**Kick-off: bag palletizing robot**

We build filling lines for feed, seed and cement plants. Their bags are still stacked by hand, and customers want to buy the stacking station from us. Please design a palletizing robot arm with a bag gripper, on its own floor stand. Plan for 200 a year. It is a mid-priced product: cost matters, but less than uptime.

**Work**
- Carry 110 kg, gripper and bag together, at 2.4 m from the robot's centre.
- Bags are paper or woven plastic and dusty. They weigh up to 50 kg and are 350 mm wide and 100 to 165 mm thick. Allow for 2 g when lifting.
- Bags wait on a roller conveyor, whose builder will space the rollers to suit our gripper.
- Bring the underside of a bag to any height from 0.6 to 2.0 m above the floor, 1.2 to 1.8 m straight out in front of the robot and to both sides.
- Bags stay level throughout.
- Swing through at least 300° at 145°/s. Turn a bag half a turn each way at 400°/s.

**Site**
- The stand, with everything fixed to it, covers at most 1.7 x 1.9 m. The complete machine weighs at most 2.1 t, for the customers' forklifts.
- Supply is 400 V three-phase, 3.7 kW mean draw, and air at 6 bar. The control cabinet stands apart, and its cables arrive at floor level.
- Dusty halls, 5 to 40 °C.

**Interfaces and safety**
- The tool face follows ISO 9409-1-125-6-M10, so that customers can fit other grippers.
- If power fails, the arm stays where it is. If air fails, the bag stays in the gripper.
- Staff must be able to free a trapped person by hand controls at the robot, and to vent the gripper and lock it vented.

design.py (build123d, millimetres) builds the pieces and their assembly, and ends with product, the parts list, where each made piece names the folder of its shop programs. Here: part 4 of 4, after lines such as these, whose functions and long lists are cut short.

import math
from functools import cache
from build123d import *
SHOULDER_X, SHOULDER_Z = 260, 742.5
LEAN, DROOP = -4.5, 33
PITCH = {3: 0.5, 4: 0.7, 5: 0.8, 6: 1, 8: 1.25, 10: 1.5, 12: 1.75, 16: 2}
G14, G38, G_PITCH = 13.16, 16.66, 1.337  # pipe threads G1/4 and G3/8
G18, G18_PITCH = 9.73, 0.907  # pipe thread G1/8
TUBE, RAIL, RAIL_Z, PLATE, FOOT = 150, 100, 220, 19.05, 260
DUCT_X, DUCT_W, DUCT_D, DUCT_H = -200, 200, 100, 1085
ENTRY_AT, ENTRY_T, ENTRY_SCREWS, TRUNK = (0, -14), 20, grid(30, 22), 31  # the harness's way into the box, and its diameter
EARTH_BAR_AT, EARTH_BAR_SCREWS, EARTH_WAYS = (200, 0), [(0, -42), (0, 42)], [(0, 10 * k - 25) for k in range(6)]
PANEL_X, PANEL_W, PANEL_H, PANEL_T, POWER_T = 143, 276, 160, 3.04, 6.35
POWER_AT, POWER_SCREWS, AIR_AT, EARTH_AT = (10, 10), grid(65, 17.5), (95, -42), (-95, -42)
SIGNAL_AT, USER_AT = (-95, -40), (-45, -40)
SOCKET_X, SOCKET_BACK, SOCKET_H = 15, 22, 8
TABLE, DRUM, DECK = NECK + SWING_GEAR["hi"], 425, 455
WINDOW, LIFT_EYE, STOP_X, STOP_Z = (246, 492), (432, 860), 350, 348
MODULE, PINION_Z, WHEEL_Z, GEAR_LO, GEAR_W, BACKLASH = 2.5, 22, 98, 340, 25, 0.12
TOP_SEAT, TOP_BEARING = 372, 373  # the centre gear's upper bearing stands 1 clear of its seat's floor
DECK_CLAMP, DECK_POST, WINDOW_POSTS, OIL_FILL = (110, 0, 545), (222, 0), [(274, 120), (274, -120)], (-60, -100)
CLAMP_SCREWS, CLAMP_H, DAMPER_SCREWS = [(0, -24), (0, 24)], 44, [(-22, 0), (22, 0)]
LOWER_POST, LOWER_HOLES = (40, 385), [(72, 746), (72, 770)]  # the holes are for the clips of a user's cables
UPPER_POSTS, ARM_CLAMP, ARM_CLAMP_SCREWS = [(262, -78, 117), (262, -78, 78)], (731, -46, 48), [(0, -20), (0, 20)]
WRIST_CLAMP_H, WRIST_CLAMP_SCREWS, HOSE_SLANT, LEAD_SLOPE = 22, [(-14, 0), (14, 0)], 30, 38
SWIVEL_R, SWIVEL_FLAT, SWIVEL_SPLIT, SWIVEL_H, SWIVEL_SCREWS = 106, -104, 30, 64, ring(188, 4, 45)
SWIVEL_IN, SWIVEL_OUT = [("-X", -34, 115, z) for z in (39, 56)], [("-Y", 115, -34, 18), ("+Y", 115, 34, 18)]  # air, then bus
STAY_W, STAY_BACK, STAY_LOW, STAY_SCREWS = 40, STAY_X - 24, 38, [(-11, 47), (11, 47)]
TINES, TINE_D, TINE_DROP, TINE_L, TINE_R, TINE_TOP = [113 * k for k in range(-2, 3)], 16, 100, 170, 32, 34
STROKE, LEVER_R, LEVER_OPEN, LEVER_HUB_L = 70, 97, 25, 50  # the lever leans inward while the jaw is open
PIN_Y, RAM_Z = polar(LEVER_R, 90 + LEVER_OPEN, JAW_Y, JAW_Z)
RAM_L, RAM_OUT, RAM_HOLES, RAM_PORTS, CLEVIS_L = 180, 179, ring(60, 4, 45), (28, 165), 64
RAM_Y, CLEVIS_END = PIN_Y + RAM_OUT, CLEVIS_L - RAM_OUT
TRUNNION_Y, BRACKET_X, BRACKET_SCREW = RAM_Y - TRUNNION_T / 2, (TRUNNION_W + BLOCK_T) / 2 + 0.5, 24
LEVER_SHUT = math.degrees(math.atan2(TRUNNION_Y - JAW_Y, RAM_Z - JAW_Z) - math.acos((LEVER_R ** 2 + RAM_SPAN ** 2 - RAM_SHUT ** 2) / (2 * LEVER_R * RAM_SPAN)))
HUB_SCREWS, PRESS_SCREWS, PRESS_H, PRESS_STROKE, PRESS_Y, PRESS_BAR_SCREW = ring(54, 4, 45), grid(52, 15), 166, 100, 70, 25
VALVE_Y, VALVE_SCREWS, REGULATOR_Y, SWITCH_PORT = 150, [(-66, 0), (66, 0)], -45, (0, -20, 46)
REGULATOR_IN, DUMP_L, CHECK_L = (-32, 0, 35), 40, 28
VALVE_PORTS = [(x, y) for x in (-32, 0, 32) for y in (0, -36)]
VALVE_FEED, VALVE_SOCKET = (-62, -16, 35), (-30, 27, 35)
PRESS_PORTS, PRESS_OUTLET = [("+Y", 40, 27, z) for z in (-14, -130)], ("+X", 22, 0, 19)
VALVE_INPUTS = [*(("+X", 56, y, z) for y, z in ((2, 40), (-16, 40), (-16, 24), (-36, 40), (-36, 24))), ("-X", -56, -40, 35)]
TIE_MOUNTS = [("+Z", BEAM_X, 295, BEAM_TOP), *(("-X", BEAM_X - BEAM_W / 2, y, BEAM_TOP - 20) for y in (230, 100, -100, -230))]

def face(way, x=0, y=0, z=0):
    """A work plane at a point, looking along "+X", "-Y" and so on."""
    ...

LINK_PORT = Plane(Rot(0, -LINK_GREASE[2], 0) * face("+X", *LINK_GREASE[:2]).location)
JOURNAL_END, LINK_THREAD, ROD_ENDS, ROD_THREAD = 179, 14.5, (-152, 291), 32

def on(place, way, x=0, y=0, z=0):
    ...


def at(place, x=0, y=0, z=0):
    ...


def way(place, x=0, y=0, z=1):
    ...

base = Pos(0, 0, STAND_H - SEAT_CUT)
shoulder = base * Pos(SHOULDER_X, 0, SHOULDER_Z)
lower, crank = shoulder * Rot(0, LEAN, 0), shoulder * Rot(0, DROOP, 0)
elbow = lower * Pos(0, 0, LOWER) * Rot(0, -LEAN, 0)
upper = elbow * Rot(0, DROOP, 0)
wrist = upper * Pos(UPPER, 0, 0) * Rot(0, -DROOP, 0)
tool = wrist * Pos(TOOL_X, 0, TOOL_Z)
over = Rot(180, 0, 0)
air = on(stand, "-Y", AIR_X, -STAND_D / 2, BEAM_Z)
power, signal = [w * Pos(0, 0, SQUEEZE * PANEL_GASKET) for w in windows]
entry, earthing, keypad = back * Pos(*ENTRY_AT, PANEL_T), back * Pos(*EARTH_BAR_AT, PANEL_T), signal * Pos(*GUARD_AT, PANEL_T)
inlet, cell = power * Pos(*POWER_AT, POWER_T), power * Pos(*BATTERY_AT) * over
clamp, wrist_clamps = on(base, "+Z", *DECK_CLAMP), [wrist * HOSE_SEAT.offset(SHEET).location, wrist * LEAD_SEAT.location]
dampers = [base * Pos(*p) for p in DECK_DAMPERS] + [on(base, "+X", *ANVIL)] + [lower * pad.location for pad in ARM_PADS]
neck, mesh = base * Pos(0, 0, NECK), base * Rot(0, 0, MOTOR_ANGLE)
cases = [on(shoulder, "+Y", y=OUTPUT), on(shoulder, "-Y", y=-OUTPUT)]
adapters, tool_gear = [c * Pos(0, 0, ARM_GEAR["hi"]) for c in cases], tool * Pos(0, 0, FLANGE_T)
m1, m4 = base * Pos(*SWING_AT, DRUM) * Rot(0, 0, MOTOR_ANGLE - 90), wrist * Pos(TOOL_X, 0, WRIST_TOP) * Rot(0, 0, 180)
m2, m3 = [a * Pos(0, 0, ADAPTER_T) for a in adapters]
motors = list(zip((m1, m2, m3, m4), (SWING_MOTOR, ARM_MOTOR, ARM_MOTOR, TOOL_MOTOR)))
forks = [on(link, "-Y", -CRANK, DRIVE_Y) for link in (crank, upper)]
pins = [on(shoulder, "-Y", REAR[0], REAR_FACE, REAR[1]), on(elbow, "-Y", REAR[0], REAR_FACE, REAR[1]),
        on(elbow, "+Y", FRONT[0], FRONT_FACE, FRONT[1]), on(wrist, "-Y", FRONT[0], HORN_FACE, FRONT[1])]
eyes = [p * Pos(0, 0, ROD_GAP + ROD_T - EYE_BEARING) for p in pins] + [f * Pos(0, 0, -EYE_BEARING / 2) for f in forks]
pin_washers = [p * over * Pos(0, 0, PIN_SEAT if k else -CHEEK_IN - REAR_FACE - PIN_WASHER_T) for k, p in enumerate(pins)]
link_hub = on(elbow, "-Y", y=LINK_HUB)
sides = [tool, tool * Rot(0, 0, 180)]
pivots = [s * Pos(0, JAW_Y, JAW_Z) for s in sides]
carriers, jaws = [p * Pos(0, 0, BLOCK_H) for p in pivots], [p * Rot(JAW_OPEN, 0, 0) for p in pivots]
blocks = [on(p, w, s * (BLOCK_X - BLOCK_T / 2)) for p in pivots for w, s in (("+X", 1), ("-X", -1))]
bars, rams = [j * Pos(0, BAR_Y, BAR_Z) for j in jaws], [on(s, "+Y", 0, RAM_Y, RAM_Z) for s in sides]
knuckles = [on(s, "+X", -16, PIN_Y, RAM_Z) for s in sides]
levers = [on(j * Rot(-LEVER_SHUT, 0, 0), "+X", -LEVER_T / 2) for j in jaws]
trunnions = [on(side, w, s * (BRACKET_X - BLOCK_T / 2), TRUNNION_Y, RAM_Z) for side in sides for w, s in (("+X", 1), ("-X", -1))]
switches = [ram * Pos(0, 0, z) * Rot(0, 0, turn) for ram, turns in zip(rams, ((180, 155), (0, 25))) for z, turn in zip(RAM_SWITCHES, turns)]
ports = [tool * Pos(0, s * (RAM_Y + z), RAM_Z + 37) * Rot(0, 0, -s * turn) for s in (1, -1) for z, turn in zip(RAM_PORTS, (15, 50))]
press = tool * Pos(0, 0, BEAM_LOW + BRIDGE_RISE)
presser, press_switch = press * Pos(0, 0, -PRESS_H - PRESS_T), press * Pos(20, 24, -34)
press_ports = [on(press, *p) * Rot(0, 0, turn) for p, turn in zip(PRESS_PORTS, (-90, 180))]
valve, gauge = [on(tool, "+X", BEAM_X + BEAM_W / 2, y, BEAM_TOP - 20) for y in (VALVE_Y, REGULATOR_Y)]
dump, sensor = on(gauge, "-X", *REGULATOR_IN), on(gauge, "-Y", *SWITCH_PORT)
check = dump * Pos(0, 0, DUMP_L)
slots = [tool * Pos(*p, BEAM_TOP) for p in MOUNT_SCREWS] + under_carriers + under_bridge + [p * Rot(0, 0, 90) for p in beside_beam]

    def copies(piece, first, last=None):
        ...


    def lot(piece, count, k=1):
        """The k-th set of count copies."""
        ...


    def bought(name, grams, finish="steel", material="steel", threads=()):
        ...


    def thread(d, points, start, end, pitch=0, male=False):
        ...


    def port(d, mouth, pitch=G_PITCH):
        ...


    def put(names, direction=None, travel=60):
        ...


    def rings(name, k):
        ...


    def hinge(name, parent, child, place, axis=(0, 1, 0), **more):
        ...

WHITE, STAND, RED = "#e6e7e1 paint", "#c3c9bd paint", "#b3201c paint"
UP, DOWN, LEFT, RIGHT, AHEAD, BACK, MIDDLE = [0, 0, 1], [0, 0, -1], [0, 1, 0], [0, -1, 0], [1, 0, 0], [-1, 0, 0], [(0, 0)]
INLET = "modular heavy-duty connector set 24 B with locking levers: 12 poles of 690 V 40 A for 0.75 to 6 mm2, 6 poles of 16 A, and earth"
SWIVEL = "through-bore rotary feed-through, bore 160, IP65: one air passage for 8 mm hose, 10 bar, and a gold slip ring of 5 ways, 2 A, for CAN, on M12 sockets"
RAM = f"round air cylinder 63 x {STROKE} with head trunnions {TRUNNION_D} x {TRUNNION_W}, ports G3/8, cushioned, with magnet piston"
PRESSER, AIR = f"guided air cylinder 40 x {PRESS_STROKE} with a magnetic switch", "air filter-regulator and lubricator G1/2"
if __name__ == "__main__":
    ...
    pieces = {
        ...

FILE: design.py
        "Damper": bought("polyurethane buffer, 95 Shore A, on a steel plate, 72 x 42 x 38", 230, "#d9d8cc plastic"),
        "Swivel rotor": bought(SWIVEL, 1700, "#24272a paint", "aluminium", thread(6, SWIVEL_SCREWS, 0, 12)),
        "Swivel stator": bought(SWIVEL, 1200, WHITE, "aluminium", [{"male": False, "d": 6, "pitch": PITCH[6], "from": [SWIVEL_FLAT, *p], "to": [SWIVEL_FLAT + 12, *p]} for p in STAY_SCREWS]),
        "Slot grommet": bought("oblong rubber grommet for a slot of 37 x 108 in a wall of 9", 18, "black rubber", "rubber EPDM"),
        "Rod tie": {**bought("cable tie 7.6 x 200", 2, "black plastic", "PA6"), "flexible": True},
        "Cable clamp": bought(f"split cable clamp {TRUNK} mm", 45, "black plastic", "PA6"),
        "Hose clamp": bought("split cable clamp 13.5 mm", 15, "black plastic", "PA6"), "Lead clamp": bought("split cable clamp 12 mm", 15, "black plastic", "PA6"),
        "Cable entry": bought("split EMC cable entry frame for ten cables, IP66, with gasket and screen contacts", 110, "nickel", "PA6"),
        "Earth bar": bought("earth terminal bar, 6 ways of 0.75 to 10 mm2", 110, "brass", "brass"),
        "Arm clamp": bought("hinged stand-off cable clamp 16 mm that snaps shut, with two M6 inserts", 60, "black plastic", "PA6", thread(6, ARM_CLAMP_SCREWS, 0, 14)),
        "Power socket": bought(INLET, 380, "#6f7674 paint", "aluminium"),
        "Power plug": bought(INLET, 450, "#6f7674 paint", "aluminium"),
        "Signal socket": bought("M23 panel socket, 12 poles", 45, "nickel", "brass", thread(20, MIDDLE, 0, -12, 1.5, True)),
        "Socket nut": bought("lock nut M20 x 1.5", 8, "nickel", "brass", thread(20, MIDDLE, 0, 4, 1.5)),
        "Air union": bought("push-in bulkhead union 8 mm", 30, "nickel", "brass", thread(16, MIDDLE, 0, -12, 1.5, True)),
        "Union nut": bought("lock nut M16 x 1.5", 7, "nickel", "brass", thread(16, MIDDLE, 0, 5, 1.5)),
        "Battery": bought("primary lithium battery pack 7.2 V with protection and thermistor", 130, "blue plastic", "ABS"),
        "Air unit": bought(AIR, 1100, "#27549c paint", "aluminium"), "Air bowl": bought(AIR, 180, "#8d918a plastic", "PC"),
        "Jaw cylinder": bought(RAM, 1750, "aluminium", "aluminium", [t for z in RAM_PORTS for t in port(G38, face("+Y", 0, 37, z))]),
        "Trunnion bush": bought("PTFE-lined plain bush 20 x 23 x 15", 11, "brass"), "Lever bush": bought("PTFE-lined plain bush 16 x 18 x 15", 6, "brass"),
        "Cylinder switch": bought("magnetic cylinder sensor 24 V with its band clip", 25, "black plastic", "PA6"),
        "Press switch": bought(PRESSER, 2, "black plastic", "PA6"),
        "Check valve": bought("non-return valve G1/4, 8 mm hose", 30, "nickel", "brass", thread(G14, MIDDLE, 0, -8, G_PITCH, True)),
        "Pressure switch": bought("pressure sensor G1/4, 24 V, switching at 4 bar", 45, "nickel", "brass", thread(G14, MIDDLE, 0, -8, G_PITCH, True)),
        "Jaw piston": bought(RAM, 600, threads=thread(16, MIDDLE, CLEVIS_END - 24, CLEVIS_END + 8, 1.5, True)),
        "Rod clevis": bought("clevis DIN 71752 G 16 x 32, M16 x 1.5", 290, "zinc steel", threads=thread(16, MIDDLE, CLEVIS_L, 32, 1.5)),
        "Clevis pin": bought("clevis pin 16 with head and groove, for DIN 71752", 70, "zinc steel"),
        "Press cylinder": bought(PRESSER, 2000, "aluminium", "aluminium", thread(8, PRESS_SCREWS, 0, -16) + [t for p in PRESS_PORTS for t in port(G18, face(*p), G18_PITCH)]),
        "Press piston": bought(PRESSER, 1250, threads=thread(8, PRESS_SCREWS, -PRESS_H, 12 - PRESS_H)),
        "Flow control": bought("elbow flow control G3/8, 6 mm hose", 55, "black plastic", "brass", thread(G38, MIDDLE, 0, -8, G_PITCH, True)),
        "Press flow control": bought("elbow one-way flow control G1/8, meter-out, 6 mm hose", 20, "black plastic", "brass", thread(G18, MIDDLE, 0, -7, G18_PITCH, True)),
        "Valve block": bought("fieldbus valve terminal: three bistable 5/2 solenoid valves with silencers, 24 V 1 W, and six M8 inputs", 1000, "aluminium", "aluminium"),
        "Dump valve": bought("lockable 3/2 shut-off and exhaust hand valve G1/4, with silencer", 90, "aluminium", "aluminium",
                             thread(G14, MIDDLE, 0, -8, G_PITCH, True) + port(G14, face("+Z", z=DUMP_L))),
        "Grip regulator": bought("air pressure regulator with backflow function and gauge, 0.5 to 8 bar", 260, "aluminium", "aluminium",
                                 port(G14, face("-Y", *SWITCH_PORT)) + port(G14, face("-X", *REGULATOR_IN))),
        "Slot nut": bought("slot nut M8, slot 8", 14, "zinc steel", threads=thread(8, MIDDLE, -4.3, -11.9)),
        "Beam cap": bought("profile end cap 40 x 80", 12, "black plastic", "PA6"),
        "Tie mount": bought("push-in cable tie mount for slot 8", 2, "black plastic", "PA6"),
        "Jaw key": bought("parallel key DIN 6885 B 8 x 7 x 18", 8), "Lever key": bought("parallel key DIN 6885 B 8 x 7 x 50", 22),
    }
    pieces["Through rod"]["threads"] = [t for end in ROD_ENDS for t in thread(16, MIDDLE, end, end - math.copysign(ROD_THREAD, end), male=True)]
    pieces["Left journal"]["threads"] = thread(80, MIDDLE, 68.5, 46, 2, True)
    pieces["Right journal"]["threads"] = pieces["Left journal"]["threads"] + thread(50, MIDDLE, JOURNAL_END, JOURNAL_END - LINK_THREAD, 1.5, True)
    pieces["Tine"]["threads"] = thread(TINE_D, MIDDLE, TINE_TOP, -TINE_TOP, male=True)

    fixed = [["Swing motor-1", "Swing stator-1", "Brake-1", "Resolver-1", *lot("Motor bearing", 2)],
             *([f"Arm motor-{k}", f"Arm stator-{k}", f"Brake-{k + 1}", f"Resolver-{k + 1}", *lot("Motor bearing", 2, k + 1)] for k in (1, 2)),
             ["Wrist motor-1", "Wrist stator-1", "Wrist brake-1", "Wrist resolver-1", *lot("Wrist motor bearing", 2)]]
    case = lambda name, k=1: [f"{name} reducer case-{k}", *lot(f"{name} main bearing", 2, k)]
    carrier = lambda name, k=1: [f"{name} reducer carrier-{k}", *lot(f"{name} cycloid disc", 2, k)]
    pin_screws = ["Long pin screw-1", *lot("Pin screw", 3)]
    rod_pin = lambda k: [f"Rod pin-{k}", f"Pin washer-{k}", pin_screws[k - 1], f"Rod cap-{k}", f"Rod cap screw-{k}", f"Eye bearing inner-{k}"]
    fork_pin = lambda k: [f"Fork pin-{k}", f"Fork lock screw-{k}", f"Pin sleeve-{k}", f"Sleeve screw-{k}", f"Eye bearing inner-{k + 4}"]
    JAWS = {1: "far", 2: "near"}

    bodies = {
        "base": ["Base-1"],
        "frame": ["Frame-1", *case("Swing"), "Swing O-ring-1", *lot("Swing case screw", 16), "Centre bearing outer-1", "Tube seal-1", "Stop pin-1", "Stop screw-1", *lot("Oil plug", 5),
                  *lot("Swing case washer", 16), *lot("Deck damper", 3), "Damper-1", *lot("Damper screw", 8), "Deck tie post-1", *lot("Short tie post", 2), *lot("Cover gasket", 3),
                  "Cable clamp-1", *lot("Clamp screw", 2), *case("Arm"), *case("Arm", 2), *lot("Arm O-ring", 2),
                  *lot("Motor flange", 2), *lot("Arm case screw", 32), *fixed[0], *fixed[1], *fixed[2], *lot("Motor O-ring", 3), *lot("Motor screw", 12),
                  *lot("Motor cover", 3), *lot("Cover screw", 12), *rod_pin(1)],
        "centre gear": ["Centre gear-1", "Swing wheel-1", "Wheel spacer-1", "Centre bearing inner-1"],
        "swing rotor": ["Swing rotor-1", "Swing pinion-1", "Pinion washer-1", "Pinion screw-1"],
        "shoulder rotor": ["Arm rotor-1", "Arm input gear-1", "Arm gear screw-1"],
        "elbow rotor": ["Arm rotor-2", "Arm input gear-2", "Arm gear screw-2"],
        "lower arm": ["Lower arm-1", *carrier("Arm"), *lot("Arm carrier screw", 10), *copies("Damper", 2, 3), *lot("Damper screw", 4, 3), "Long tie post-1", "Left journal-1", "Right journal-1",
                      *lot("Elbow bearing inner", 4), *lot("Ring nut", 2), "Elbow spacer-1", "Link spacer-1", "Link nut-1", "Through rod-1", *lot("Through rod nut", 2), "Elbow cap-1",
                      "Elbow ring-1", *lot("Elbow cap screw", 4), "Hub O-ring-1"],
        "crank": ["Crank-1", *carrier("Arm", 2), *lot("Arm carrier screw", 10, 2), "Hub O-ring-2", *fork_pin(1)],
        "drive rod": ["Drive rod-1", *lot("Eye bearing outer", 2, 3)],
        "upper arm": ["Upper arm-1", *lot("Elbow bearing outer", 2), *lot("Wrist bearing outer", 2), *lot("Guide post", 2), "Arm clamp-1", *lot("Arm clamp screw", 2),
                      "Slot grommet-1", *fork_pin(2)],
        "link": ["Link-1", *lot("Elbow bearing outer", 2, 2), "Link cap-1", "Grease plug-3", *rod_pin(2), *rod_pin(3)],
        "rear rod": ["Rear rod-1", *lot("Eye bearing outer", 2)],
        "front rod": ["Front rod-1", "Rod tie-1", *lot("Eye bearing outer", 2, 2)],
        "wrist": ["Wrist housing-1", "Grease plug-1", "Wrist shaft-1", "Wrist sleeve-1", "Wrist shaft dowel-1", "Wrist shaft screw-1", *lot("Wrist sleeve screw", 4),
                  *lot("Wrist bearing inner", 2), *rod_pin(4), *case("Wrist"), "Wrist O-ring-1",
                  *lot("Wrist case screw", 8), *fixed[3], "Wrist motor O-ring-1", *lot("Wrist motor screw", 4), "Wrist motor cover-1", *lot("Cover screw", 4, 4),
                  "Wrist cover gasket-1", "Wrist spacer-1", "Hose clamp-1", "Lead clamp-1", *lot("Wrist clamp screw", 4), "Torque stay-1", *lot("Stay screw", 2), "Swivel stator-1"],
        "tool rotor": ["Wrist rotor-1", "Wrist input gear-1", "Wrist gear screw-1"],
        "claw": ["Tool flange-1", *carrier("Wrist"), *lot("Flange screw", 6), "Flange dowel-1", "Claw mount-1", "Centring ring-1", *lot("Mount dowel", 4), *lot("Mount screw", 6),
                 "Grease plug-2", "Swivel rotor-1", *lot("Swivel screw", 4), *lot("Riser", 2), *lot("Riser screw", 8), *lot("Claw beam", 2), *lot("Beam cap", 4), *lot("Slot nut", len(slots)),
                 *lot("Slot screw", 11), *lot("Jaw carrier", 2), *lot("Bearing block", 4), *lot("Block screw", 8),
                 *lot("Jaw bearing outer", 4), *lot("Cylinder bracket", 4), *lot("Trunnion bush", 4), *lot("Bracket screw", 8), "Press bridge-1", "Press cylinder-1", "Press switch-1",
                 *lot("Press flow control", 2), *lot("Bridge screw", 8), "Valve block-1", "Check valve-1", "Dump valve-1", "Grip regulator-1", "Pressure switch-1", *lot("Tie mount", 5)],
        **{f"{side} cylinder": [f"Jaw cylinder-{k}", *lot("Flow control", 2, k), *lot("Cylinder switch", 2, k)] for k, side in JAWS.items()},
        **{f"{side} piston": [f"{piece}-{k}" for piece in ("Jaw piston", "Clevis nut", "Rod clevis", "Clevis pin", "Clevis clip")] for k, side in JAWS.items()},
        **{f"{side} jaw": [name for piece, count in (("Jaw shaft", 1), ("Jaw key", 2), ("Lever key", 1), ("Lever hub", 1), ("Jaw lever", 1), ("Lever bush", 1),
                                                     ("Lever screw", 1), ("Jaw bearing inner", 2), ("Jaw spacer", 2), ("Swing arm", 2),
                                                     ("Hub disc", 2), ("Hub screw", 8), ("Shaft screw", 2), ("Tine bar", 1), ("Bar screw", 2), ("Tine", 5), ("Tine nut", 10))
                           for name in lot(piece, count, k)] + (["Guide plate-1", *lot("Guide screw", 4)] if k == 1 else []) for k, side in JAWS.items()},
        "presser": ["Press piston-1", "Press plate-1", *lot("Press bar", 2), *lot("Press plate screw", 4), *lot("Press screw", 4)],
    }

    seams = [*((f"Leg-{k}", f"Foot plate-{k}") for k in range(1, 5)), ("Cable duct-1", "Cross rail-1"),
             *((f"{piece}-{k}", f"Leg-{leg}") for piece in ("Cross beam", "Cross rail") for k, leg in ((1, 1), (1, 2), (2, 3), (2, 4))),
             *((f"{piece}-{k}", f"Leg-{leg}") for piece in ("Side beam", "Side rail") for k, leg in ((1, 1), (1, 4), (2, 2), (2, 3))),
             *((f"Side beam-{k}", f"Cross beam-{j}") for k in (3, 4) for j in (1, 2)),
             *(("Top plate-1", beam) for beam in lot("Cross beam", 2) + lot("Side beam", 4)), *zip(lot("Jaw lever", 2), lot("Lever hub", 2))]  # MIG fillet welds
    # Screws and ring nuts go in with thread locker. Clinch parts, the m6 dowels and the centre gear's k5 seat are drawn at their nominal size
    pressed = [*((pin, "Base-1") for pin in lot("Guide pin", 2)), *((s, "Signal panel-1") for s in lot("Standoff", 8)),
               *zip(lot("Clinch nut", 16), ["Connector box-1"] * 12 + ["Box back-1"] * 4), ("Wrist shaft dowel-1", "Wrist shaft-1"), ("Centre bearing inner-1", "Centre gear-1"),
               ("Swing pinion-1", "Swing rotor-1"), ("Tube seal-1", "Frame-1"), ("Long tie post-1", "Lower arm-1"),
               *((post, "Frame-1") for post in ("Deck tie post-1", *lot("Short tie post", 2))), *((post, "Upper arm-1") for post in lot("Guide post", 2)),
               *zip(lot("Rod pin", 4), ("Frame-1", "Link-1", "Link-1", "Wrist housing-1")), ("Link cap-1", "Link-1"),
               *(pair for k, journal in ((1, "Left journal-1"), (2, "Right journal-1")) for pair in ((journal, "Lower arm-1"), (f"Elbow bearing inner-{k}", journal))),
               *((ring, f"{link}-1") for name, links in (("Eye", ("Rear rod", "Front rod", "Drive rod")), ("Elbow", ("Upper arm", "Link")), ("Wrist", ("Upper arm",)))
                 for k, link in enumerate(links, 1) for ring in lot(f"{name} bearing outer", 2, k)),
               ("Flange dowel-1", "Tool flange-1"), *((pin, "Claw mount-1") for pin in ("Centring ring-1", *lot("Mount dowel", 4))),
               *((f"Beam cap-{k}", f"Claw beam-{j}") for k, j in ((1, 1), (2, 2), (3, 2), (4, 1))),
               *zip(lot("Jaw bearing outer", 4), lot("Bearing block", 4)), *zip(lot("Trunnion bush", 4), lot("Cylinder bracket", 4)), *zip(lot("Lever bush", 2), lot("Jaw lever", 2))]
    joins = [*([a, b, "weld"] for a, b in seams), *([a, b, "press"] for a, b in pressed),
             *([switch, f"Jaw cylinder-{k}", "clamp"] for k in JAWS for switch in lot("Cylinder switch", 2, k)),
             *([mount, "Claw beam-2", "snap"] for mount in lot("Tie mount", 5)), *([liner, "Cable tube-1", "snap"] for liner in lot("Tube liner", 2)),
             ["Slot grommet-1", "Upper arm-1", "snap"], ["Rod tie-1", "Front rod-1", "tie"]]

    joints = [
        hinge("swing", "base", "frame", neck * Pos(0, 0, 50), UP, range=[-165 + 90, 165 + 90]),
        hinge("shoulder", "frame", "lower arm", shoulder * Pos(0, 200, 0), range=[-40 - LEAN, 85 - LEAN], after={"elbow": 22.5 - DROOP}),
        hinge("elbow", "frame", "crank", shoulder * Pos(0, -200, 0), range=[-20 - DROOP, 120 - DROOP], after={"shoulder": 50 - LEAN}),
        hinge("upper arm pivot", "lower arm", "upper arm", elbow),
        hinge("drive rod pivot", "crank", "drive rod", forks[0]),
        hinge("link pivot", "lower arm", "link", link_hub),
        hinge("rear rod pivot", "frame", "rear rod", eyes[0]),
        hinge("front rod pivot", "link", "front rod", eyes[2]),
        hinge("wrist pivot", "upper arm", "wrist", wrist),
        hinge("tool", "wrist", "claw", tool_gear * Pos(0, 0, 50), UP, range=[-300, 300]),
        hinge("centre gear", "frame", "centre gear", base * Pos(0, 0, TOP_BEARING), UP),
        hinge("swing rotor", "frame", "swing rotor", m1, UP),
        hinge("shoulder rotor", "frame", "shoulder rotor", m2),
        hinge("elbow rotor", "frame", "elbow rotor", m3),
        hinge("tool rotor", "wrist", "tool rotor", m4, UP),
        *(hinge(f"{side} trunnion", "claw", f"{side} cylinder", sides[k - 1] * Pos(0, TRUNNION_Y, RAM_Z), AHEAD) for k, side in JAWS.items()),
        *({"name": f"{side} grip", "type": "slide", "on": f"{side} cylinder", "moves": f"{side} piston", "at": at(rams[k - 1]), "axis": way(rams[k - 1]), "range": [0, STROKE]} for k, side in JAWS.items()),
        *(hinge(f"{side} jaw", "claw", f"{side} jaw", pivots[k - 1], AHEAD) for k, side in JAWS.items()),
        {"name": "press", "type": "slide", "on": "claw", "moves": "presser", "at": at(press), "axis": DOWN, "range": [0, PRESS_STROKE]},
    ]

    def fork_steps(k):
        return [put(f"Fork pin-{k}", RIGHT, 120), put(f"Fork lock screw-{k}", RIGHT, 20), put(f"Pin sleeve-{k}", LEFT, 45), put(f"Sleeve screw-{k}", LEFT, 35)]

    def pin_steps(k):
        return [put(f"Rod pin-{k}", pins[k - 1]), put(f"Pin washer-{k}", pin_washers[k - 1]), put(pin_screws[k - 1], pin_washers[k - 1], 110)]

    def drive_steps(k, out):
        return [put(lot("Arm carrier screw", 10, k), out, 160), put(f"Arm O-ring-{k}", out), put(f"Motor flange-{k}", out), put(lot("Arm case screw", 16, k), out, 80),
                put(copies("Oil plug", 2 * k, 2 * k + 1), out), put(f"Motor O-ring-{k + 1}", out),
                {"group": f"arm motor {k}", "steps": [put([*fixed[k], f"Arm rotor-{k}"]), *(put(f"Arm {piece}-{k}", cases[k - 1] * over, 120) for piece in ("input gear", "gear screw"))]},
                put(f"@arm motor {k}", out, 170),
                put(lot("Motor screw", 4, k + 1), out, 360), put(f"Cover gasket-{k + 1}", out), put(f"Motor cover-{k + 1}", out), put(lot("Cover screw", 4, k + 1), out)]

    def jaw_steps(k):
        side, ends, bar = JAWS[k], (2 * k - 1, 2 * k), bars[k - 1]
        out = {e: way(blocks[e - 1]) for e in ends}
        return [
            *({"group": f"{side} tine {j + 1}", "steps": [put(tine), put(lot("Tine nut", 10, k)[j], bar, 70)]} for j, tine in enumerate(lot("Tine", 5, k))),
            {"group": f"{side} comb", "steps": [put(f"Tine bar-{k}"), *(put(f"@{side} tine {j + 1}", bar * over) for j in range(5)), put(lot("Tine nut", 5, 2 * k), bar)]},
            {"group": f"{side} lever", "steps": [put(f"Lever hub-{k}"), put(f"Jaw lever-{k}", levers[k - 1])]},
            {"group": f"{side} shaft", "steps": [
                put(f"Jaw shaft-{k}"), put(f"Lever key-{k}", jaws[k - 1]), put(f"@{side} lever", AHEAD, 220), put(f"Lever screw-{k}", jaws[k - 1] * over), put(f"Lever bush-{k}", AHEAD),
                *(step for e in ends for step in (put(f"@block {e}", out[e]), put(f"Jaw spacer-{e}", out[e]))), put(lot("Jaw key", 2, k), jaws[k - 1]),
                *(put(names, out[e]) for e in ends for names in (f"Swing arm-{e}", f"Hub disc-{e}", [*lot("Hub screw", 4, e), f"Shaft screw-{e}"]))]},
            *({"group": f"bracket {e}", "steps": [put(f"Cylinder bracket-{e}"), put(f"Trunnion bush-{e}", trunnions[e - 1] * over)]} for e in ends),
            {"group": f"{side} cylinder", "steps": [
                put([f"Jaw cylinder-{k}", f"Jaw piston-{k}"]), *(put(f"Cylinder switch-{e}", rams[k - 1], 140) for e in ends), put(lot("Flow control", 2, k), UP),
                put(f"Clevis nut-{k}", rams[k - 1] * over), put(f"Rod clevis-{k}", rams[k - 1] * over), *(put(f"@bracket {e}", out[e]) for e in ends)]},
            {"group": f"{side} jaw", "steps": [
                put(f"Jaw carrier-{k}"), put(f"@{side} shaft", jaws[k - 1] * Rot(180 - LEVER_SHUT, 0, 0), 90), put(lot("Block screw", 4, k), UP), put(f"@{side} cylinder", rams[k - 1], 80),
                put(lot("Bracket screw", 4, k), DOWN, 30), put(f"Clevis pin-{k}", knuckles[k - 1] * over), put(f"Clevis clip-{k}", UP),
                put(f"@{side} comb", bar * over), put(lot("Bar screw", 2, k), bar * over)]},
        ]

    order = [
        {"group": "pedestal", "steps": [
            put("Top plate-1"), put(lot("Cross beam", 2), DOWN), put(lot("Side beam", 2, 2), DOWN, 160), put(lot("Leg", 4), DOWN, 160), put(lot("Side beam", 2), DOWN, 160),
            put(lot("Cross rail", 2), DOWN, 280), put(lot("Side rail", 2), DOWN, 280), put(lot("Foot plate", 4), DOWN), put("Cable duct-1", RIGHT)]},
        put("@pedestal"), put(["Air unit-1", *lot("Air bowl", 2)], RIGHT), put(lot("Air unit screw", 2), RIGHT, 90),
        {"group": "swing gear", "steps": [put([*case("Swing"), *carrier("Swing"), "Centre gear-1"]), put("Swing wheel-1", UP, 110), put("Wheel spacer-1", UP, 90),
                                          put(rings("Centre", 1), UP, 80), put("Swing O-ring-1", UP, 150), put("Neck O-ring-1", DOWN)]},
        {"group": "base", "steps": [put("Base-1"), put(lot("Guide pin", 2), UP, 220), put("Oil plug-6", DOWN, 210)]},
        {"group": "cable tube", "steps": [put("Cable tube-1"), put("Tube liner-1", UP), put("Tube liner-2", DOWN)]},
        {"group": "axis 1", "steps": [  # built upside down, so that a straight driver reaches both rings of screws
            put("Frame-1"), put("Stop pin-1", DOWN, 100), put("Stop screw-1", UP, 80), put("@swing gear", DOWN, 160), put(lot("Swing case washer", 16), DOWN, 130),
            put(lot("Swing case screw", 16), DOWN, 130), put("@base", DOWN, 120),
            put(lot("Swing carrier screw", 12), DOWN, 260), put("Tube O-ring-1", DOWN, 210), put("@cable tube", DOWN, 450), put(lot("Tube screw", 4), DOWN, 210)]},
        put("@axis 1", UP), put(lot("Base washer", 4), UP, 160), put(lot("Base bolt", 4), UP, 250), put(lot("Base nut", 4), DOWN, 160),
        put("Tube seal-1", UP), put(["Oil plug-1", "Deck tie post-1", *lot("Short tie post", 2), *lot("Deck damper", 3)], UP),
        put(lot("Damper screw", 6), UP), put("Damper-1", AHEAD), put(lot("Damper screw", 2, 4), AHEAD), *pin_steps(1), put("Motor O-ring-1", UP),
        {"group": "swing motor", "steps": [put([*fixed[0], "Swing rotor-1"]), put("Swing pinion-1", DOWN), put("Pinion washer-1", DOWN), put("Pinion screw-1", DOWN)]},
        put("@swing motor", UP, 110), put(lot("Motor screw", 4), UP, 250), put("Cover gasket-1", UP), put("Motor cover-1", UP), put(lot("Cover screw", 4), UP),
        *({"group": f"arm gear {k}", "steps": [put(case("Arm", k) + carrier("Arm", k)), put(f"Hub O-ring-{k}", cases[k - 1] * over)]} for k in (1, 2)),
        put("@arm gear 2", RIGHT, 120), {"put": ["Crank-1"], "path": [[0, 8, 0], [0, 0, 350]]}, *drive_steps(2, RIGHT),
        {"group": "lower arm", "steps": [put("Lower arm-1"), put("Long tie post-1", LEFT, 150), put(copies("Damper", 2, 3), dampers[4]), put(lot("Damper screw", 4, 3), dampers[4])]},
        put("@arm gear 1", LEFT, 120), {"put": ["@lower arm"], "path": [[0, -8, 0], [0, 0, 400]]}, *drive_steps(1, LEFT),
        {"group": "upper arm", "steps": [put("Upper arm-1"), put(rings("Elbow", 1), LEFT), put("Elbow spacer-1", RIGHT, 170), put(rings("Elbow", 2), RIGHT), put(rings("Wrist", 1), LEFT),
                                         put("Wrist spacer-1", RIGHT, 110), put(rings("Wrist", 2), RIGHT), put(lot("Guide post", 2), RIGHT, 100), put("Slot grommet-1", LEFT, 30)]},
        put("@upper arm", upper, 250), put("Left journal-1", LEFT, 90), put("Right journal-1", RIGHT, 90),
        put("Through rod-1", RIGHT, 460), put("Through rod nut-1", LEFT), put("Through rod nut-2", RIGHT), put("Ring nut-1", LEFT), put("Ring nut-2", RIGHT, 160),
        put("Elbow ring-1", RIGHT, 160), put("Elbow cap screw-3", AHEAD, 25), put("Elbow cap screw-4", BACK, 25),
        {"group": "link", "steps": [put("Link-1"), put(rings("Elbow", 3), LEFT), put("Link spacer-1", RIGHT, 120), put(rings("Elbow", 4), RIGHT, 70),
                                    *pin_steps(2), *pin_steps(3), put("Grease plug-3", LINK_PORT.location, 20)]},
        {"group": "wrist motor", "steps": [put([*fixed[3], "Wrist rotor-1"]), put("Wrist input gear-1", DOWN), put("Wrist gear screw-1", DOWN, 90)]},
        {"group": "wrist", "steps": [
            put("Wrist housing-1"), *pin_steps(4), put("Wrist O-ring-1", DOWN), put(case("Wrist") + carrier("Wrist"), DOWN),
            put(lot("Wrist case screw", 8), DOWN, 110), put("Tool flange-1", DOWN), put([*lot("Flange screw", 6), "Flange dowel-1"], DOWN), put("Wrist motor O-ring-1", UP),
            put("@wrist motor", UP, 130), put(lot("Wrist motor screw", 4), UP, 160), put("Wrist cover gasket-1", UP), put("Wrist motor cover-1", UP), put(lot("Cover screw", 4, 4), UP),
            put("Grease plug-1", AHEAD), put("Grease plug-2", DOWN)]},
        {"group": "wrist shaft", "steps": [put("Wrist shaft-1"), put("Wrist shaft dowel-1", LEFT)]},
        put("@wrist", AHEAD, 150), put("@wrist shaft", RIGHT, 260), put("Wrist sleeve-1", LEFT), put("Wrist shaft screw-1", LEFT), put(lot("Wrist sleeve screw", 4), LEFT),
        {"group": "drive rod", "steps": [put("Drive rod-1"), put(rings("Eye", 5), RIGHT), put(rings("Eye", 6), RIGHT)]},
        put("@drive rod", BACK, 150), *fork_steps(1), *fork_steps(2),
        {"group": "front rod", "steps": [put("Front rod-1"), put(rings("Eye", 3), LEFT), put(rings("Eye", 4), RIGHT)]},
        put("@front rod", RIGHT), put("@link", RIGHT, 135), put("Link nut-1", RIGHT), {"put": ["Rod tie-1"], "in_place": "tied"},
        put("Link cap-1", RIGHT), put("Elbow cap-1", LEFT), put("Elbow cap screw-1", BACK, 25), put("Elbow cap screw-2", AHEAD, 25),
        {"group": "rear rod", "steps": [put("Rear rod-1"), put(rings("Eye", 1), RIGHT), put(rings("Eye", 2), RIGHT)]},
        put("@rear rod", RIGHT), *(put(f"{piece}-{k + 1}", pin, 30) for k, pin in enumerate(pins) for piece in ("Rod cap", "Rod cap screw")),

        *({"group": f"block {k + 1}", "steps": [put(f"Bearing block-{k + 1}"), put(rings("Jaw", k + 1), place)]} for k, place in enumerate(blocks)),
        *jaw_steps(1), *jaw_steps(2),
        {"group": "presser", "steps": [put(["Press cylinder-1", "Press piston-1", "Press switch-1"]), put(lot("Press flow control", 2), LEFT),
                                       put("Press plate-1", DOWN), put(lot("Press plate screw", 4), DOWN),
                                       put(lot("Press bar", 2), DOWN), put(lot("Press screw", 4), UP), put("Press bridge-1", UP), put(lot("Bridge screw", 4), UP)]},
        {"group": "regulator", "steps": [put("Grip regulator-1"), put("Dump valve-1", dump), put("Check valve-1", check)]},
        {"group": "claw", "steps": [  # built on a bench, where the dowels place risers and beams
            put("Claw mount-1"), put(["Centring ring-1", *lot("Mount dowel", 4)], UP), put(["Swivel rotor-1", "Swivel stator-1"], UP), put(lot("Swivel screw", 4), DOWN),
            put(lot("Riser", 2), DOWN), put(lot("Claw beam", 2), DOWN),
            *(put(f"Slot nut-{k + 1}", LEFT if p.position.Y > 0 else RIGHT, 450) for k, p in sorted(enumerate(slots), key=lambda slot: abs(slot[1].position.Y))),
            put(lot("Riser screw", 8), UP, 45), put("@far jaw", LEFT, 450), put("@near jaw", RIGHT, 450), put(lot("Slot screw", 8), DOWN, 25),
            put("Tie mount-1", UP), put(copies("Tie mount", 2, 5), BACK, 10),
            put(lot("Beam cap", 2), RIGHT), put(lot("Beam cap", 2, 2), LEFT), put("Valve block-1", AHEAD), put("@regulator", AHEAD), put(copies("Slot screw", 9, 11), AHEAD),
            put("Pressure switch-1", sensor, 20), put("Guide plate-1", on(bars[0], "-Y"), 30), put(lot("Guide screw", 4), on(bars[0], "-Y"), 30)]},
        put("@claw", DOWN, 100), put(lot("Mount screw", 6), DOWN), put("@presser", DOWN, 400), put(lot("Bridge screw", 4, 2), DOWN, 25),
        put("Torque stay-1", BACK), put(lot("Stay screw", 2), BACK),

        {"group": "box back", "steps": [put("Box back-1"), put(lot("Clinch nut", 4, 4), LEFT, 10)]},
        {"group": "box", "steps": [put("Connector box-1"), put(lot("Clinch nut", 12), LEFT, 10), put("@box back", LEFT), put("Box lid-1", UP), put("Box lid-2", DOWN)]},
        put("@box", RIGHT), put([*lot("Box screw", 4), "Earth bar-1"], RIGHT, 190), put(lot("Earth bar screw", 2), RIGHT, 190),
        # The harness is laid now, and its clamps close round it where it lies. The arm clamp goes in on its side, through the arm's slot.
        {"put": ["Arm clamp-1"], "turn": {"at": at(upper, *ARM_CLAMP), "axis": LEFT, "angle": 90}, "path": [at(Rot(0, DROOP, 0), -90, 5, 10), [0, 130, 0]]},
        put(lot("Arm clamp screw", 2), RIGHT, 40),
        *({"put": names, "path": [[0, 0, 145], [-320, 0, 0]]} for names in (["Cable clamp-1"], lot("Clamp screw", 2))),
        {"put": ["Cable entry-1"], "path": [[0, -60, 0], [PANEL_X, 0, 0], [0, -130, 0]]}, put(lot("Entry screw", 4), RIGHT, 40),
        put("Hose clamp-1", BACK), put(lot("Wrist clamp screw", 2), DOWN, 40), put("Lead clamp-1", LEFT), put(lot("Wrist clamp screw", 2, 2), LEFT),
        {"group": "power panel", "steps": [put("Power panel-1"), put(["Power socket-1", "Air union-1"], RIGHT), put(lot("Socket screw", 4), RIGHT),
                                           put(["Union nut-1", "Battery-1", "Earth washer-1"], LEFT), put([*lot("Battery screw", 2), "Earth screw-1"], LEFT)]},
        {"group": "signal panel", "steps": [put("Signal panel-1"), put(lot("Standoff", 8) + lot("Signal socket", 2), RIGHT),
                                            put("Button membrane-1", RIGHT), put("Button guard-1", RIGHT), put(lot("Button guard screw", 6), RIGHT),
                                            put([*lot("Socket nut", 2), "Measurement board-1", "Brake release board-1"], LEFT), put(lot("Board screw", 8), LEFT)]},
        put(lot("Panel gasket", 2), RIGHT), put("@power panel", RIGHT), put("@signal panel", RIGHT), put(lot("Panel screw", 6) + lot("Power panel screw", 6), RIGHT), put("Power plug-1", RIGHT),
    ]
    joins += [[a, b, "weld"] for a, b in (("Box back-1", "Connector box-1"), *((lid, wall) for lid in lot("Box lid", 2) for wall in ("Connector box-1", "Box back-1")))]  # tight TIG seams, dressed flush

    # The cabinet, which is left out, holds the fuses, the drives, the 24 V supply and the stop circuit: its stop buttons drop the motor and brake contactors.
    # 400 V: one drive for each motor, 11, 14, 14 and 3.7 A at rated torque and 35 A at most, by the power cable, poles 1 to 12 of the power socket and a screened cable
    # to the motor's M23 or M17 plug. The socket's earth contact, which closes first, is listed as pole 17
    # The motor plugs have the standard order. M23, 8 poles: 1 U, 2 earth, 3 W, 4 V, and the brake on A and B, listed as 5 and 6.
    # M17, 6 + earth: 1 U, 2 V, 3 W, the brake on 4 and 5, and the leading earth contact, listed as 7.
    # Earth: 4 mm2, as the phases, to the earth bar, which is screwed into the base. Each motor and the power panel have a way of their own on it.
    # The cable entry seals the box and grips each screen all round.
    # 24 V 3 A for the brakes: poles 13 to 16 to the brake release board. RELEASE comes from the brake contactor; +24V feeds the buttons.
    # 24 V 0.5 A and RS-422: by the signal cable to the measurement board, which reads each resolver and thermistor by its M12 plug; 7.2 V from the battery.
    # 24 V 0.4 A and a CAN fieldbus: by the user cable to the claw's valve terminal, which reads five cylinder switches and the pressure switch. Air at 6 bar runs beside it.
    # The valves stay as they are when power fails. On the claw the air passes check valve, dump valve and regulator, in this order: the check valve keeps the grip when the air fails,
    # gauge and pressure switch read what it traps, and the dump valve vents that and is locked before anyone reaches in.
    def plug(copy, kind, place, **more):
        return {"on": copy, "by": kind, "at": at(place), "out": way(place), "row": way(place, 0, 1, 0), **more}

    def hold(place, **by):
        return {"at": at(place), "along": way(place), **by}

    def led(place, *points):
        return [at(place, *p) for p in points]

    def braided(*via):
        return {"via": list(via), "cover": "braid"}

    def tied(*via):
        return {"via": list(via), "cover": "ties"}

    def line(name, start, end, via, **cable):
        return {"name": name, "ends": {"a": start, "b": end}, "runs": [["a", *via, "b"]], "cables": [{"from": "a", "to": "b", **cable}]}

    def down_duct(x, y):  # the floor cables and the hose run on to the cabinet and the air main
        return {"by": "open", "at": [DUCT_X + x, y, RAIL + 20], "out": UP}

    POLES = {"M23 8": (1, 4, 3, 2, 5, 6), "M17 7": (1, 2, 3, 7, 4, 5)}  # of U, V, W, earth, brake + and brake -
    MOTORS = {1: ("Swing motor-1", "4", 11, 0.8), 2: ("Arm motor-1", "4", 14, 0.8), 3: ("Arm motor-2", "4", 14, 0.8), 4: ("Wrist motor-1", "0.75", 3.7, 0.4)}
    CORES = ("white", "brown", "green", "yellow", "grey", "pink", "blue", "red")
    HOSE_8, HOSE_6, SENSOR_LEAD = {"kind": "black PU hose 8x6", "d": 8}, {"kind": "black PU hose 6x4", "d": 6}, {"kind": "3x0.14 sensor cable", "d": 2.9, "amps": 0.02}
    BUS = {"kind": "2x2x0.25 screened robot cable", "d": 4.7,
           "cores": [[net, str(k), str(k), colour, 0.4] for k, net, colour in ((2, "V+", "red"), (3, "V-", "black"), (4, "CAN_H", "white"), (5, "CAN_L", "blue"))]}
    SMB, RELEASE = "Measurement board-1", "Brake release board-1"
    ends = {"power": plug("Power socket-1", "ferrule", on(inlet, "-Z", z=-22), amps=40, pins={str(k + 1): at(inlet, 44 - 11 * (k // 2), 14 * (k % 2) - 7, -22) for k in range(17)}),
            "earth": {**plug("Earth screw-1", "ring M6", on(power, "+Y", *EARTH_AT)), "row": LEFT},
            "bar": plug("Earth bar-1", "ferrule", earthing * Pos(0, 0, 14), pins={str(k): at(earthing, *p, 14) for k, p in enumerate(EARTH_WAYS, 1)}),
            "jackets": {"by": "strip", **hold(entry * Pos(0, 0, 45))},
            "trunk foot": {"by": "strip", **hold(entry * Pos(0, 0, -40))}, "trunk head": {"by": "strip", "body": "frame", **hold(on(clamp, "+X", -25, 0, CLAMP_H / 2))},
            "supply": {"board": RELEASE, "ref": "J1"}, "brakes": {"board": RELEASE, "ref": "J2"},
            "user": plug("Signal socket-2", "solder", on(signal, "-Z", *USER_AT, PANEL_T - 22), pitch=2),
            "air": plug("Air union-1", "fitting", on(power, "-Z", *AIR_AT, POWER_T - 22)),
            "swivel air": plug("Swivel stator-1", "fitting", on(tool, *SWIVEL_IN[0])),
            "swivel bus": plug("Swivel stator-1", "M12 5", on(tool, *SWIVEL_IN[1]))}
    wires = [[net, f"power.{12 + k}", f"supply.{k}", f"0.75 mm2 {colour}", 3] for k, net, colour in ((1, "+24V", "red"), (2, "RELEASE", "orange"), (3, "GND", "blue"), (4, "GND", "blue"))]
    wires += [["PE", "power.17", "bar.5", "4 mm2 flex green-yellow"], ["PE", "bar.6", "earth.1", "4 mm2 flex green-yellow"]]
    leads = [{"from": "air", "to": "swivel air", **HOSE_8}, {"from": "user", "to": "swivel bus", **BUS}]
    for (k, (copy, mm2, amps, coil)), (place, size) in zip(MOTORS.items(), motors):
        mouths = [on(place, "-Y", x, -size["side"] / 2 - SOCKET_H, size["long"] - SOCKET_BACK * (1 if k < 4 else 0.6)) for x in (-SOCKET_X, SOCKET_X)]
        kind, more = "M23 8" if k < 4 else "M17 7", {"keyed": f"labelled axis {k}", **({"exit": DOWN, "row": AHEAD} if k == 4 else {})}
        ends |= {f"motor {k}": plug(copy, kind, mouths[0], **more), f"resolver {k}": plug(copy, "M12 8", mouths[1], **more),
                 f"reading {k}": {"board": SMB, "ref": f"J{k + 2}", "keyed": more["keyed"]}}
        cores = [*((f"{net}{k}", f"power.{3 * k - 2 + j}", mm2, colour, amps) for j, (net, colour) in enumerate(zip("UVW", ("black", "brown", "grey")))),
                 ("PE", f"bar.{k}", mm2, "green-yellow", 0), (f"BRAKE{k}", f"brakes.{k}", "0.5", "red", coil), ("GND", f"brakes.{k + 4}", "0.5", "blue", coil)]
        cable = {"kind": f"4x{mm2}+2x0.5 screened robot cable", "d": 11.9 if k < 4 else 6.9}
        collar, branch = {**cable, "from": "jackets", "to": "trunk foot", "cores": []}, {**cable, "from": "trunk head", "to": f"motor {k}", "cores": []}
        for n, (pole, (net, start, area, colour, load)) in enumerate(zip(POLES[kind], cores), 6 * k - 5):
            wires += [[net, a, b, f"{area} mm2 flex 600 V {colour}", load] for a, b in ((start, f"jackets.{n}"), (f"trunk foot.{n}", f"trunk head.{n}"))]
            collar["cores"].append([net, str(n), str(n), f"{colour} {area} mm2", load])
            branch["cores"].append([net, str(n), str(pole), f"{colour} {area} mm2", load])
        leads += [collar, branch]
        nets = ("EXC", "GND", f"SIN{k}", "COMMON", f"COS{k}", "COMMON", f"PTC{k}", "GND")
        leads.append({"kind": "4x2x0.14 screened robot cable", "d": 4.4, "from": f"reading {k}", "to": f"resolver {k}",
                      "cores": [[net, str(pin), str(pin), colour, 0.05] for pin, net, colour in zip(range(1, 9), nets, CORES)]})
    inputs = [plug("Valve block-1", "M8 3", on(valve, *p), keyed=f"labelled input {k}") for k, p in enumerate(VALVE_INPUTS, 1)]
    sensors = [plug(f"Cylinder switch-{k}", "lead", on(p, "-Z", 44, 0, -13)) for k, p in enumerate(switches, 1)] + [plug("Press switch-1", "lead", on(press_switch, "+Y", 0, 3, 4))]

    # The trunk is clamped untwisted with axis 1 in mid-range. It rises along the axis for 460 mm, from the base's floor to the deck clamp, and so twists 360 degrees a metre at most.
    # There the motor cables' jackets are taken off, and their cores lie loose in a sleeve of copper braid that joins the screens; no core or cable in it is over 4.7 thick.
    # The harness bends close to the axes of shoulder, elbow and wrist, and is held on both sides of each. Hose and bus cable end at the feed-through, so nothing flexes with axis 4.
    harnesses = [
        {"name": "Arm harness", "after": "Earth bar screw-2", "ends": ends, "wires": wires, "cables": leads,
         "holds": {"box": hold(entry * Pos(0, 0, ENTRY_T / 2), by="Cable entry-1", after="Entry screw-4"),
                   "fan": hold(entry * Pos(0, 0, 70)), "boards": hold(on(base, "+Z", -90, -610, 125)), "release": hold(on(base, "-X", -150, -625, 150)),
                   "deck": hold(on(clamp, "+X", z=CLAMP_H / 2), by="Cable clamp-1", after="Clamp screw-2"),
                   **{f"window {k}": hold(on(base, "+Y", x + 14, y, DECK + 27), tie=f"Short tie post-{k - 1}") for k, (x, y) in enumerate(WINDOW_POSTS, 2)},
                   **{f"loop {k}": hold(on(base, "+Y", SHOULDER_X, s * 480, 462)) for k, s in ((2, 1), (3, -1))},
                   "post": hold(base * Pos(DECK_POST[0] - 17, 0, 638), tie="Deck tie post-1"),
                   "lower": hold(lower * Pos(LOWER_POST[0] + 14, 0, LOWER_POST[1]), tie="Long tie post-1"),
                   "upper": hold(on(upper, "+X", ARM_CLAMP[0], 0, ARM_CLAMP[2]), by="Arm clamp-1", after="Arm clamp screw-2"),
                   **{name: hold(on(wrist_clamps[k - 1], "+Y", z=WRIST_CLAMP_H / 2), by=by, after=f"Wrist clamp screw-{2 * k}")
                      for k, name, by in ((1, "wrist", "Hose clamp-1"), (2, "ear", "Lead clamp-1"))}},
         "runs": [["box", 35, "jackets", 25, "fan"], tied("fan", 260, at(base, 100, -600, 130), "power"), tied("fan", 265, at(base, 130, -650, 109), "bar"),
                  ["fan", 200, at(base, 30, -660, 150), "earth"], tied("fan", 170, "release"), ["release", 100, "supply"], ["release", 130, "brakes"],
                  ["box", 330, at(base, 130, -610, 45), "air"], ["box", 290, at(base, -110, -605, 50), "user"], ["box", 135, "boards"],
                  *(["boards", length, f"reading {k}"] for k, length in zip(MOTORS, (105, 90, 90, 100))),
                  ["box", 50, "trunk foot"], ["trunk head", 25, "deck"],
                  {"via": ["trunk foot", 1050, *led(base, (0, -330, 60), (0, -100, 26), (0, -18, 60), (0, 0, 130), (0, 0, 300), (0, 0, 470), (18, 0, 540)), "trunk head"], "cover": "sleeve"},
                  ["post", 325, *led(base, (180, -25, 704), (115, -58, 695), (55, -52, 640)), "motor 1"],
                  ["deck", 300, *led(base, (165, -5, 580), (165, -28, 632), (70, -28, 630)), "resolver 1"],
                  *(tied("deck", 260, at(base, 240, s * 35, 520), f"window {k}", 375, *led(base, (280, s * 220, 482), (SHOULDER_X, s * 370, 455)), f"loop {k}")
                    for k, s in ((2, 1), (3, -1))),
                  *([f"loop {k}", length, f"{end} {k}"] for k in (2, 3) for end, length in (("motor", 195), ("resolver", 215))),
                  braided("deck", 138, at(base, 187, 0, 585), "post"),
                  braided("post", 555, at(shoulder, -25), at(lower, 45, 0, 200), "lower"),
                  braided("lower", 1405, *led(lower, (45, 0, 640), (35, 0, 780), (85, 0, 890)), *led(upper, (130, 0, 120), (262, 0, 97), (500, 0, 68)), "upper"),
                  braided("upper", 455, *led(upper, (840, 15, 34), (890, 52, 26), (950, 110, 18)), at(wrist, 10, 135, -5), "ear"),
                  ["ear", 215, at(wrist, 160, 122, -78), "motor 4"], ["ear", 200, at(wrist, 150, 122, -82), "resolver 4"],
                  braided("upper", 605, *led(upper, (850, -5, 10), (915, 0, -50)), *led(wrist, (-40, -40, -130), (45, -75, -165)), "wrist"),
                  ["wrist", 180, at(tool, -112, 85, 58), "swivel air"], ["wrist", 145, at(tool, -118, 85, 72), "swivel bus"]]},
        line("Claw hose", plug("Swivel rotor-1", "fitting", on(tool, *SWIVEL_OUT[0])), plug("Check valve-1", "fitting", check * Pos(0, 0, CHECK_L)),
             [250, *led(tool, (118, -140, 16), (140, -195, -16))], **HOSE_8),
        line("Claw bus lead", plug("Swivel rotor-1", "M12 5", on(tool, *SWIVEL_OUT[1])), plug("Valve block-1", "M12 5", on(valve, "+Y", *VALVE_SOCKET), exit=LEFT),
             [245, *led(tool, (105, 160, 16), (132, 200, 8))], **BUS),
        {"name": "Switch leads", "after": "Pressure switch-1",
         "ends": {**{f"input {k}": end for k, end in enumerate(inputs[:5], 1)}, **{f"switch {k}": end for k, end in enumerate(sensors, 1)}},
         "cables": [{"from": f"input {k}", "to": f"switch {k}", **SENSOR_LEAD} for k in range(1, 6)],
         "holds": {name: {"at": at(on(tool, *p), z=10), "along": LEFT if k > 1 else AHEAD, "tie": f"Tie mount-{k}"}
                   for k, (name, p) in enumerate(zip(("top", "far", "left", "right", "near"), TIE_MOUNTS), 1)},
         "runs": [*([f"input {k}", length, "top"] for k, length in enumerate((105, 110, 100, 125, 115), 1)), ["top", 95, "switch 1"], ["top", 145, "switch 2"],
                  ["top", 90, "far", 135, "left", 210, at(tool, 72, 0, -36), "right", 135, "near"], ["near", 125, "switch 3"], ["near", 185, "switch 4"], ["left", 130, "switch 5"]]},
        line("Pressure lead", plug("Pressure switch-1", "lead", sensor * Pos(0, 0, 26)), inputs[5], [130], **SENSOR_LEAD),
        {"name": "Signal lead", "after": "Board screw-8", "runs": [{"via": ["socket", 170, "board"], "cover": "twisted"}],
         "ends": {"socket": plug("Signal socket-1", "solder", on(signal, "-Z", *SIGNAL_AT, PANEL_T - 22), pitch=2), "board": {"board": SMB, "ref": "J1"}},
         "wires": [[net, f"socket.{k}", f"board.{k}", f"AWG24 {CORES[k - 1]}", 0.5] for k, net in enumerate(("+24V", "GND", "RX_A", "RX_B", "TX_Z", "TX_Y"), 1)]},
        {"name": "Battery lead", "after": "@power panel", "runs": [{"via": ["pack", 240, "board"], "cover": "twisted"}],
         "ends": {"pack": plug("Battery-1", "lead", cell * Pos(-45, 0, 30)), "board": {"board": SMB, "ref": "J2"}},
         "wires": [["BAT", "pack.1", "board.1", "AWG24 red", 0.02], ["GND", "pack.2", "board.2", "AWG24 black", 0.02]]},
        line("Power cable", plug("Power socket-1", "heavy-duty", on(inlet, "-X", -90, 0, 62), drawn="Power plug-1", amps=40), down_duct(70, -885),
             [1455, [0, -800, 1415], [-65, -915, 1300], [-120, -912, 1100]], kind="grey screened motor cable 13x4 + 4x1", d=24, amps=14),
        *(line(name, plug(f"Signal socket-{k}", "M23 12", signal * Pos(*p, PANEL_T + 20), keyed=f"insert coded {k}"), down_duct(p[0] + 30, -850),
               [1305, [DUCT_X + p[0] + 45, -865, 1320], [DUCT_X + p[0] + 30, -850, 1085]], kind="4x2x0.25 screened cable", d=8, amps=0.5)
          for k, name, p in ((1, "Signal cable", SIGNAL_AT), (2, "User cable", USER_AT))),
        line("Air supply", plug("Air unit-1", "fitting", on(air, "-X", -140, 45, 40)), down_duct(-10, -890), [1245, [-130, -880, 1225], [-205, -890, 1085]], kind="red PU hose 12x8", d=12),
        line("Air feed", plug("Air unit-1", "fitting", on(air, "+X", 140, 45, 40)), plug("Air union-1", "fitting", power * Pos(*AIR_AT, POWER_T + 20)),
             [275, [295, -875, 1295], [255, -820, 1360]], kind="red PU hose 8x6", d=8),
        line("Valve feed", plug("Grip regulator-1", "fitting", on(gauge, "+X", 32, 0, 35)), plug("Valve block-1", "fitting", on(valve, "-X", *VALVE_FEED)), [106], **HOSE_8),
        *(line(f"Jaw hose {k}", plug("Valve block-1", "fitting", valve * Pos(*VALVE_PORTS[outlet], 92)), plug(f"Flow control-{k}", "fitting", on(ports[k - 1], "+X", 26, 0, 15)),
               [length, *led(tool, *points)], **HOSE_6)
          for k, outlet, length, *points in ((1, 4, 330, (255, 225, -30), (180, 268, -8)), (2, 5, 455, (280, 240, -55), (190, 316, -8)),
                                             (3, 2, 625, (275, 100, -25), (225, -146, -8)), (4, 3, 760, (300, 90, -45), (235, -196, -8)))),
        *(line(f"Press hose {k + 1}", plug("Valve block-1", "fitting", valve * Pos(*VALVE_PORTS[k], 92)),
               plug(f"Press flow control-{k + 1}", "fitting", on(press_ports[k], *PRESS_OUTLET), after="Press flow control-2"),
               [365 - 50 * k, *led(tool, (258, 80, -90 - 40 * k), (180, 46, -140 - 38 * k), (90, 46, -140 - 38 * k))], **HOSE_6) for k in (0, 1)),
    ]

    GRIP, OPEN = {"far grip": STROKE, "near grip": STROKE, "press": 45}, {"far grip": 0, "near grip": 0, "press": 0}
    product = {
        "name": "Four-axis palletizing robot with sack claw",
        "yearly": 200,
        "pieces": pieces, "bodies": bodies, "joins": joins, "joints": joints, "order": order, "harnesses": harnesses,
        "loops": [{"between": ["drive rod", "upper arm"], "at": at(forks[1]), "axis": LEFT},
                  {"between": ["rear rod", "link"], "at": at(eyes[1]), "axis": LEFT},
                  {"between": ["front rod", "wrist"], "at": at(eyes[3]), "axis": LEFT},
                  *({"between": [f"{side} jaw", f"{side} piston"], "at": at(sides[k - 1], 0, PIN_Y, RAM_Z), "axis": AHEAD} for k, side in JAWS.items())],
        "stops": [*({"joint": f"{side} grip", "at": end, "between": [f"Jaw piston-{k}", f"Jaw cylinder-{k}"]} for k, side in JAWS.items() for end in (0, STROKE)),
                  *({"joint": "press", "at": end, "between": ["Press piston-1", "Press cylinder-1"]} for end in (0, PRESS_STROKE))],
        "couples": [{"follows": "centre gear", "drive": "swing", "ratio": -35.61, "between": ["Centre gear-1", "Swing reducer carrier-1"], "unit": True},
                    {"follows": "swing rotor", "drive": "centre gear", "ratio": -WHEEL_Z / PINION_Z, "between": ["Swing pinion-1", "Swing wheel-1"]},
                    {"follows": "shoulder rotor", "drive": "shoulder", "ratio": 200, "between": ["Arm input gear-1", "Arm reducer carrier-1"], "unit": True},
                    {"follows": "elbow rotor", "drive": "elbow", "ratio": 200, "between": ["Arm input gear-2", "Arm reducer carrier-2"], "unit": True},
                    {"follows": "tool rotor", "drive": "tool", "ratio": 57, "between": ["Wrist input gear-1", "Wrist reducer carrier-1"], "unit": True}],
        # Motors of 17, 21 and 5.7 N m up to 2500 rpm, which run to 4000, through their gearing at 80%. Cylinders at 6 bar; the jaws shut as the rods draw in.
        "drives": [{"joint": "swing", "by": ["Swing stator-1", "Swing rotor-1"], "rated": 2150, "peak": 6000, "speed": 145, "brake": True},
                   {"joint": "shoulder", "by": ["Arm stator-1", "Arm rotor-1"], "rated": 3350, "peak": 8400, "speed": 110, "brake": True},
                   {"joint": "elbow", "by": ["Arm stator-2", "Arm rotor-2"], "rated": 3350, "peak": 8400, "speed": 120, "brake": True},
                   {"joint": "tool", "by": ["Wrist stator-1", "Wrist rotor-1"], "rated": 260, "peak": 750, "speed": 400, "brake": True},
                   *({"joint": f"{side} grip", "by": [f"Jaw cylinder-{k}", f"Jaw piston-{k}"], "rated": 1500, "peak": 1680, "speed": 200} for k, side in JAWS.items()),
                   {"joint": "press", "by": ["Press cylinder-1", "Press piston-1"], "rated": 680, "peak": 750, "speed": 300}],
        "tools": [{"on": "Tool flange-1", "at": at(tool), "payload_kg": 110}],  # the rating covers claw and sack together; here it comes on top of the claw
        "carries": [{"on": ["Tool flange-1"], "newtons": 1080}],
        "mounted": lot("Foot plate", 4), "stands": False,  # four floor anchors in each foot, and the cell's fence and light guard, belong to the site
        "show": [{"move": {"shoulder": 40, "elbow": 25}, "seconds": 1.1}, {"move": GRIP, "seconds": 0.5}, {"move": {"shoulder": 8, "elbow": -20}, "seconds": 1},
                 {"move": {"swing": 170, "tool": -90}, "seconds": 1.8}, {"move": {"shoulder": 50, "elbow": 10}, "seconds": 0.9}, {"move": OPEN, "seconds": 0.5},
                 {"move": {"swing": 0, "shoulder": 0, "elbow": 0, "tool": 0}, "seconds": 1.8}],
        "spec": {"grams": 925000 + 40000 + 710000,  # the arm, and estimates for the claw and the pedestal
                 "volts": 400, "watts": 3700, "mates": [["Tool flange-1", "PCD 125"]],
                 # A sack of 50 kg, lifted at 2 g under the presser and swung at 1 g.
                 "work": [{"drive": f"{side} grip", "by": "fluid", "out": f"{side} jaw", "travel": 42, "newtons": 80000, "rated": 1500} for side in JAWS.values()],
                 "loads": [{"on": "Tine-3", "newtons": 190, "way": way(bars[0] * over), "at": at(bars[0], 0, -100, TINE_D / 2 - TINE_DROP)},
                           {"on": "Stop pin-1", "newtons": 17000, "way": LEFT, "at": at(base, STOP_X, -18, 245)}]},
    }
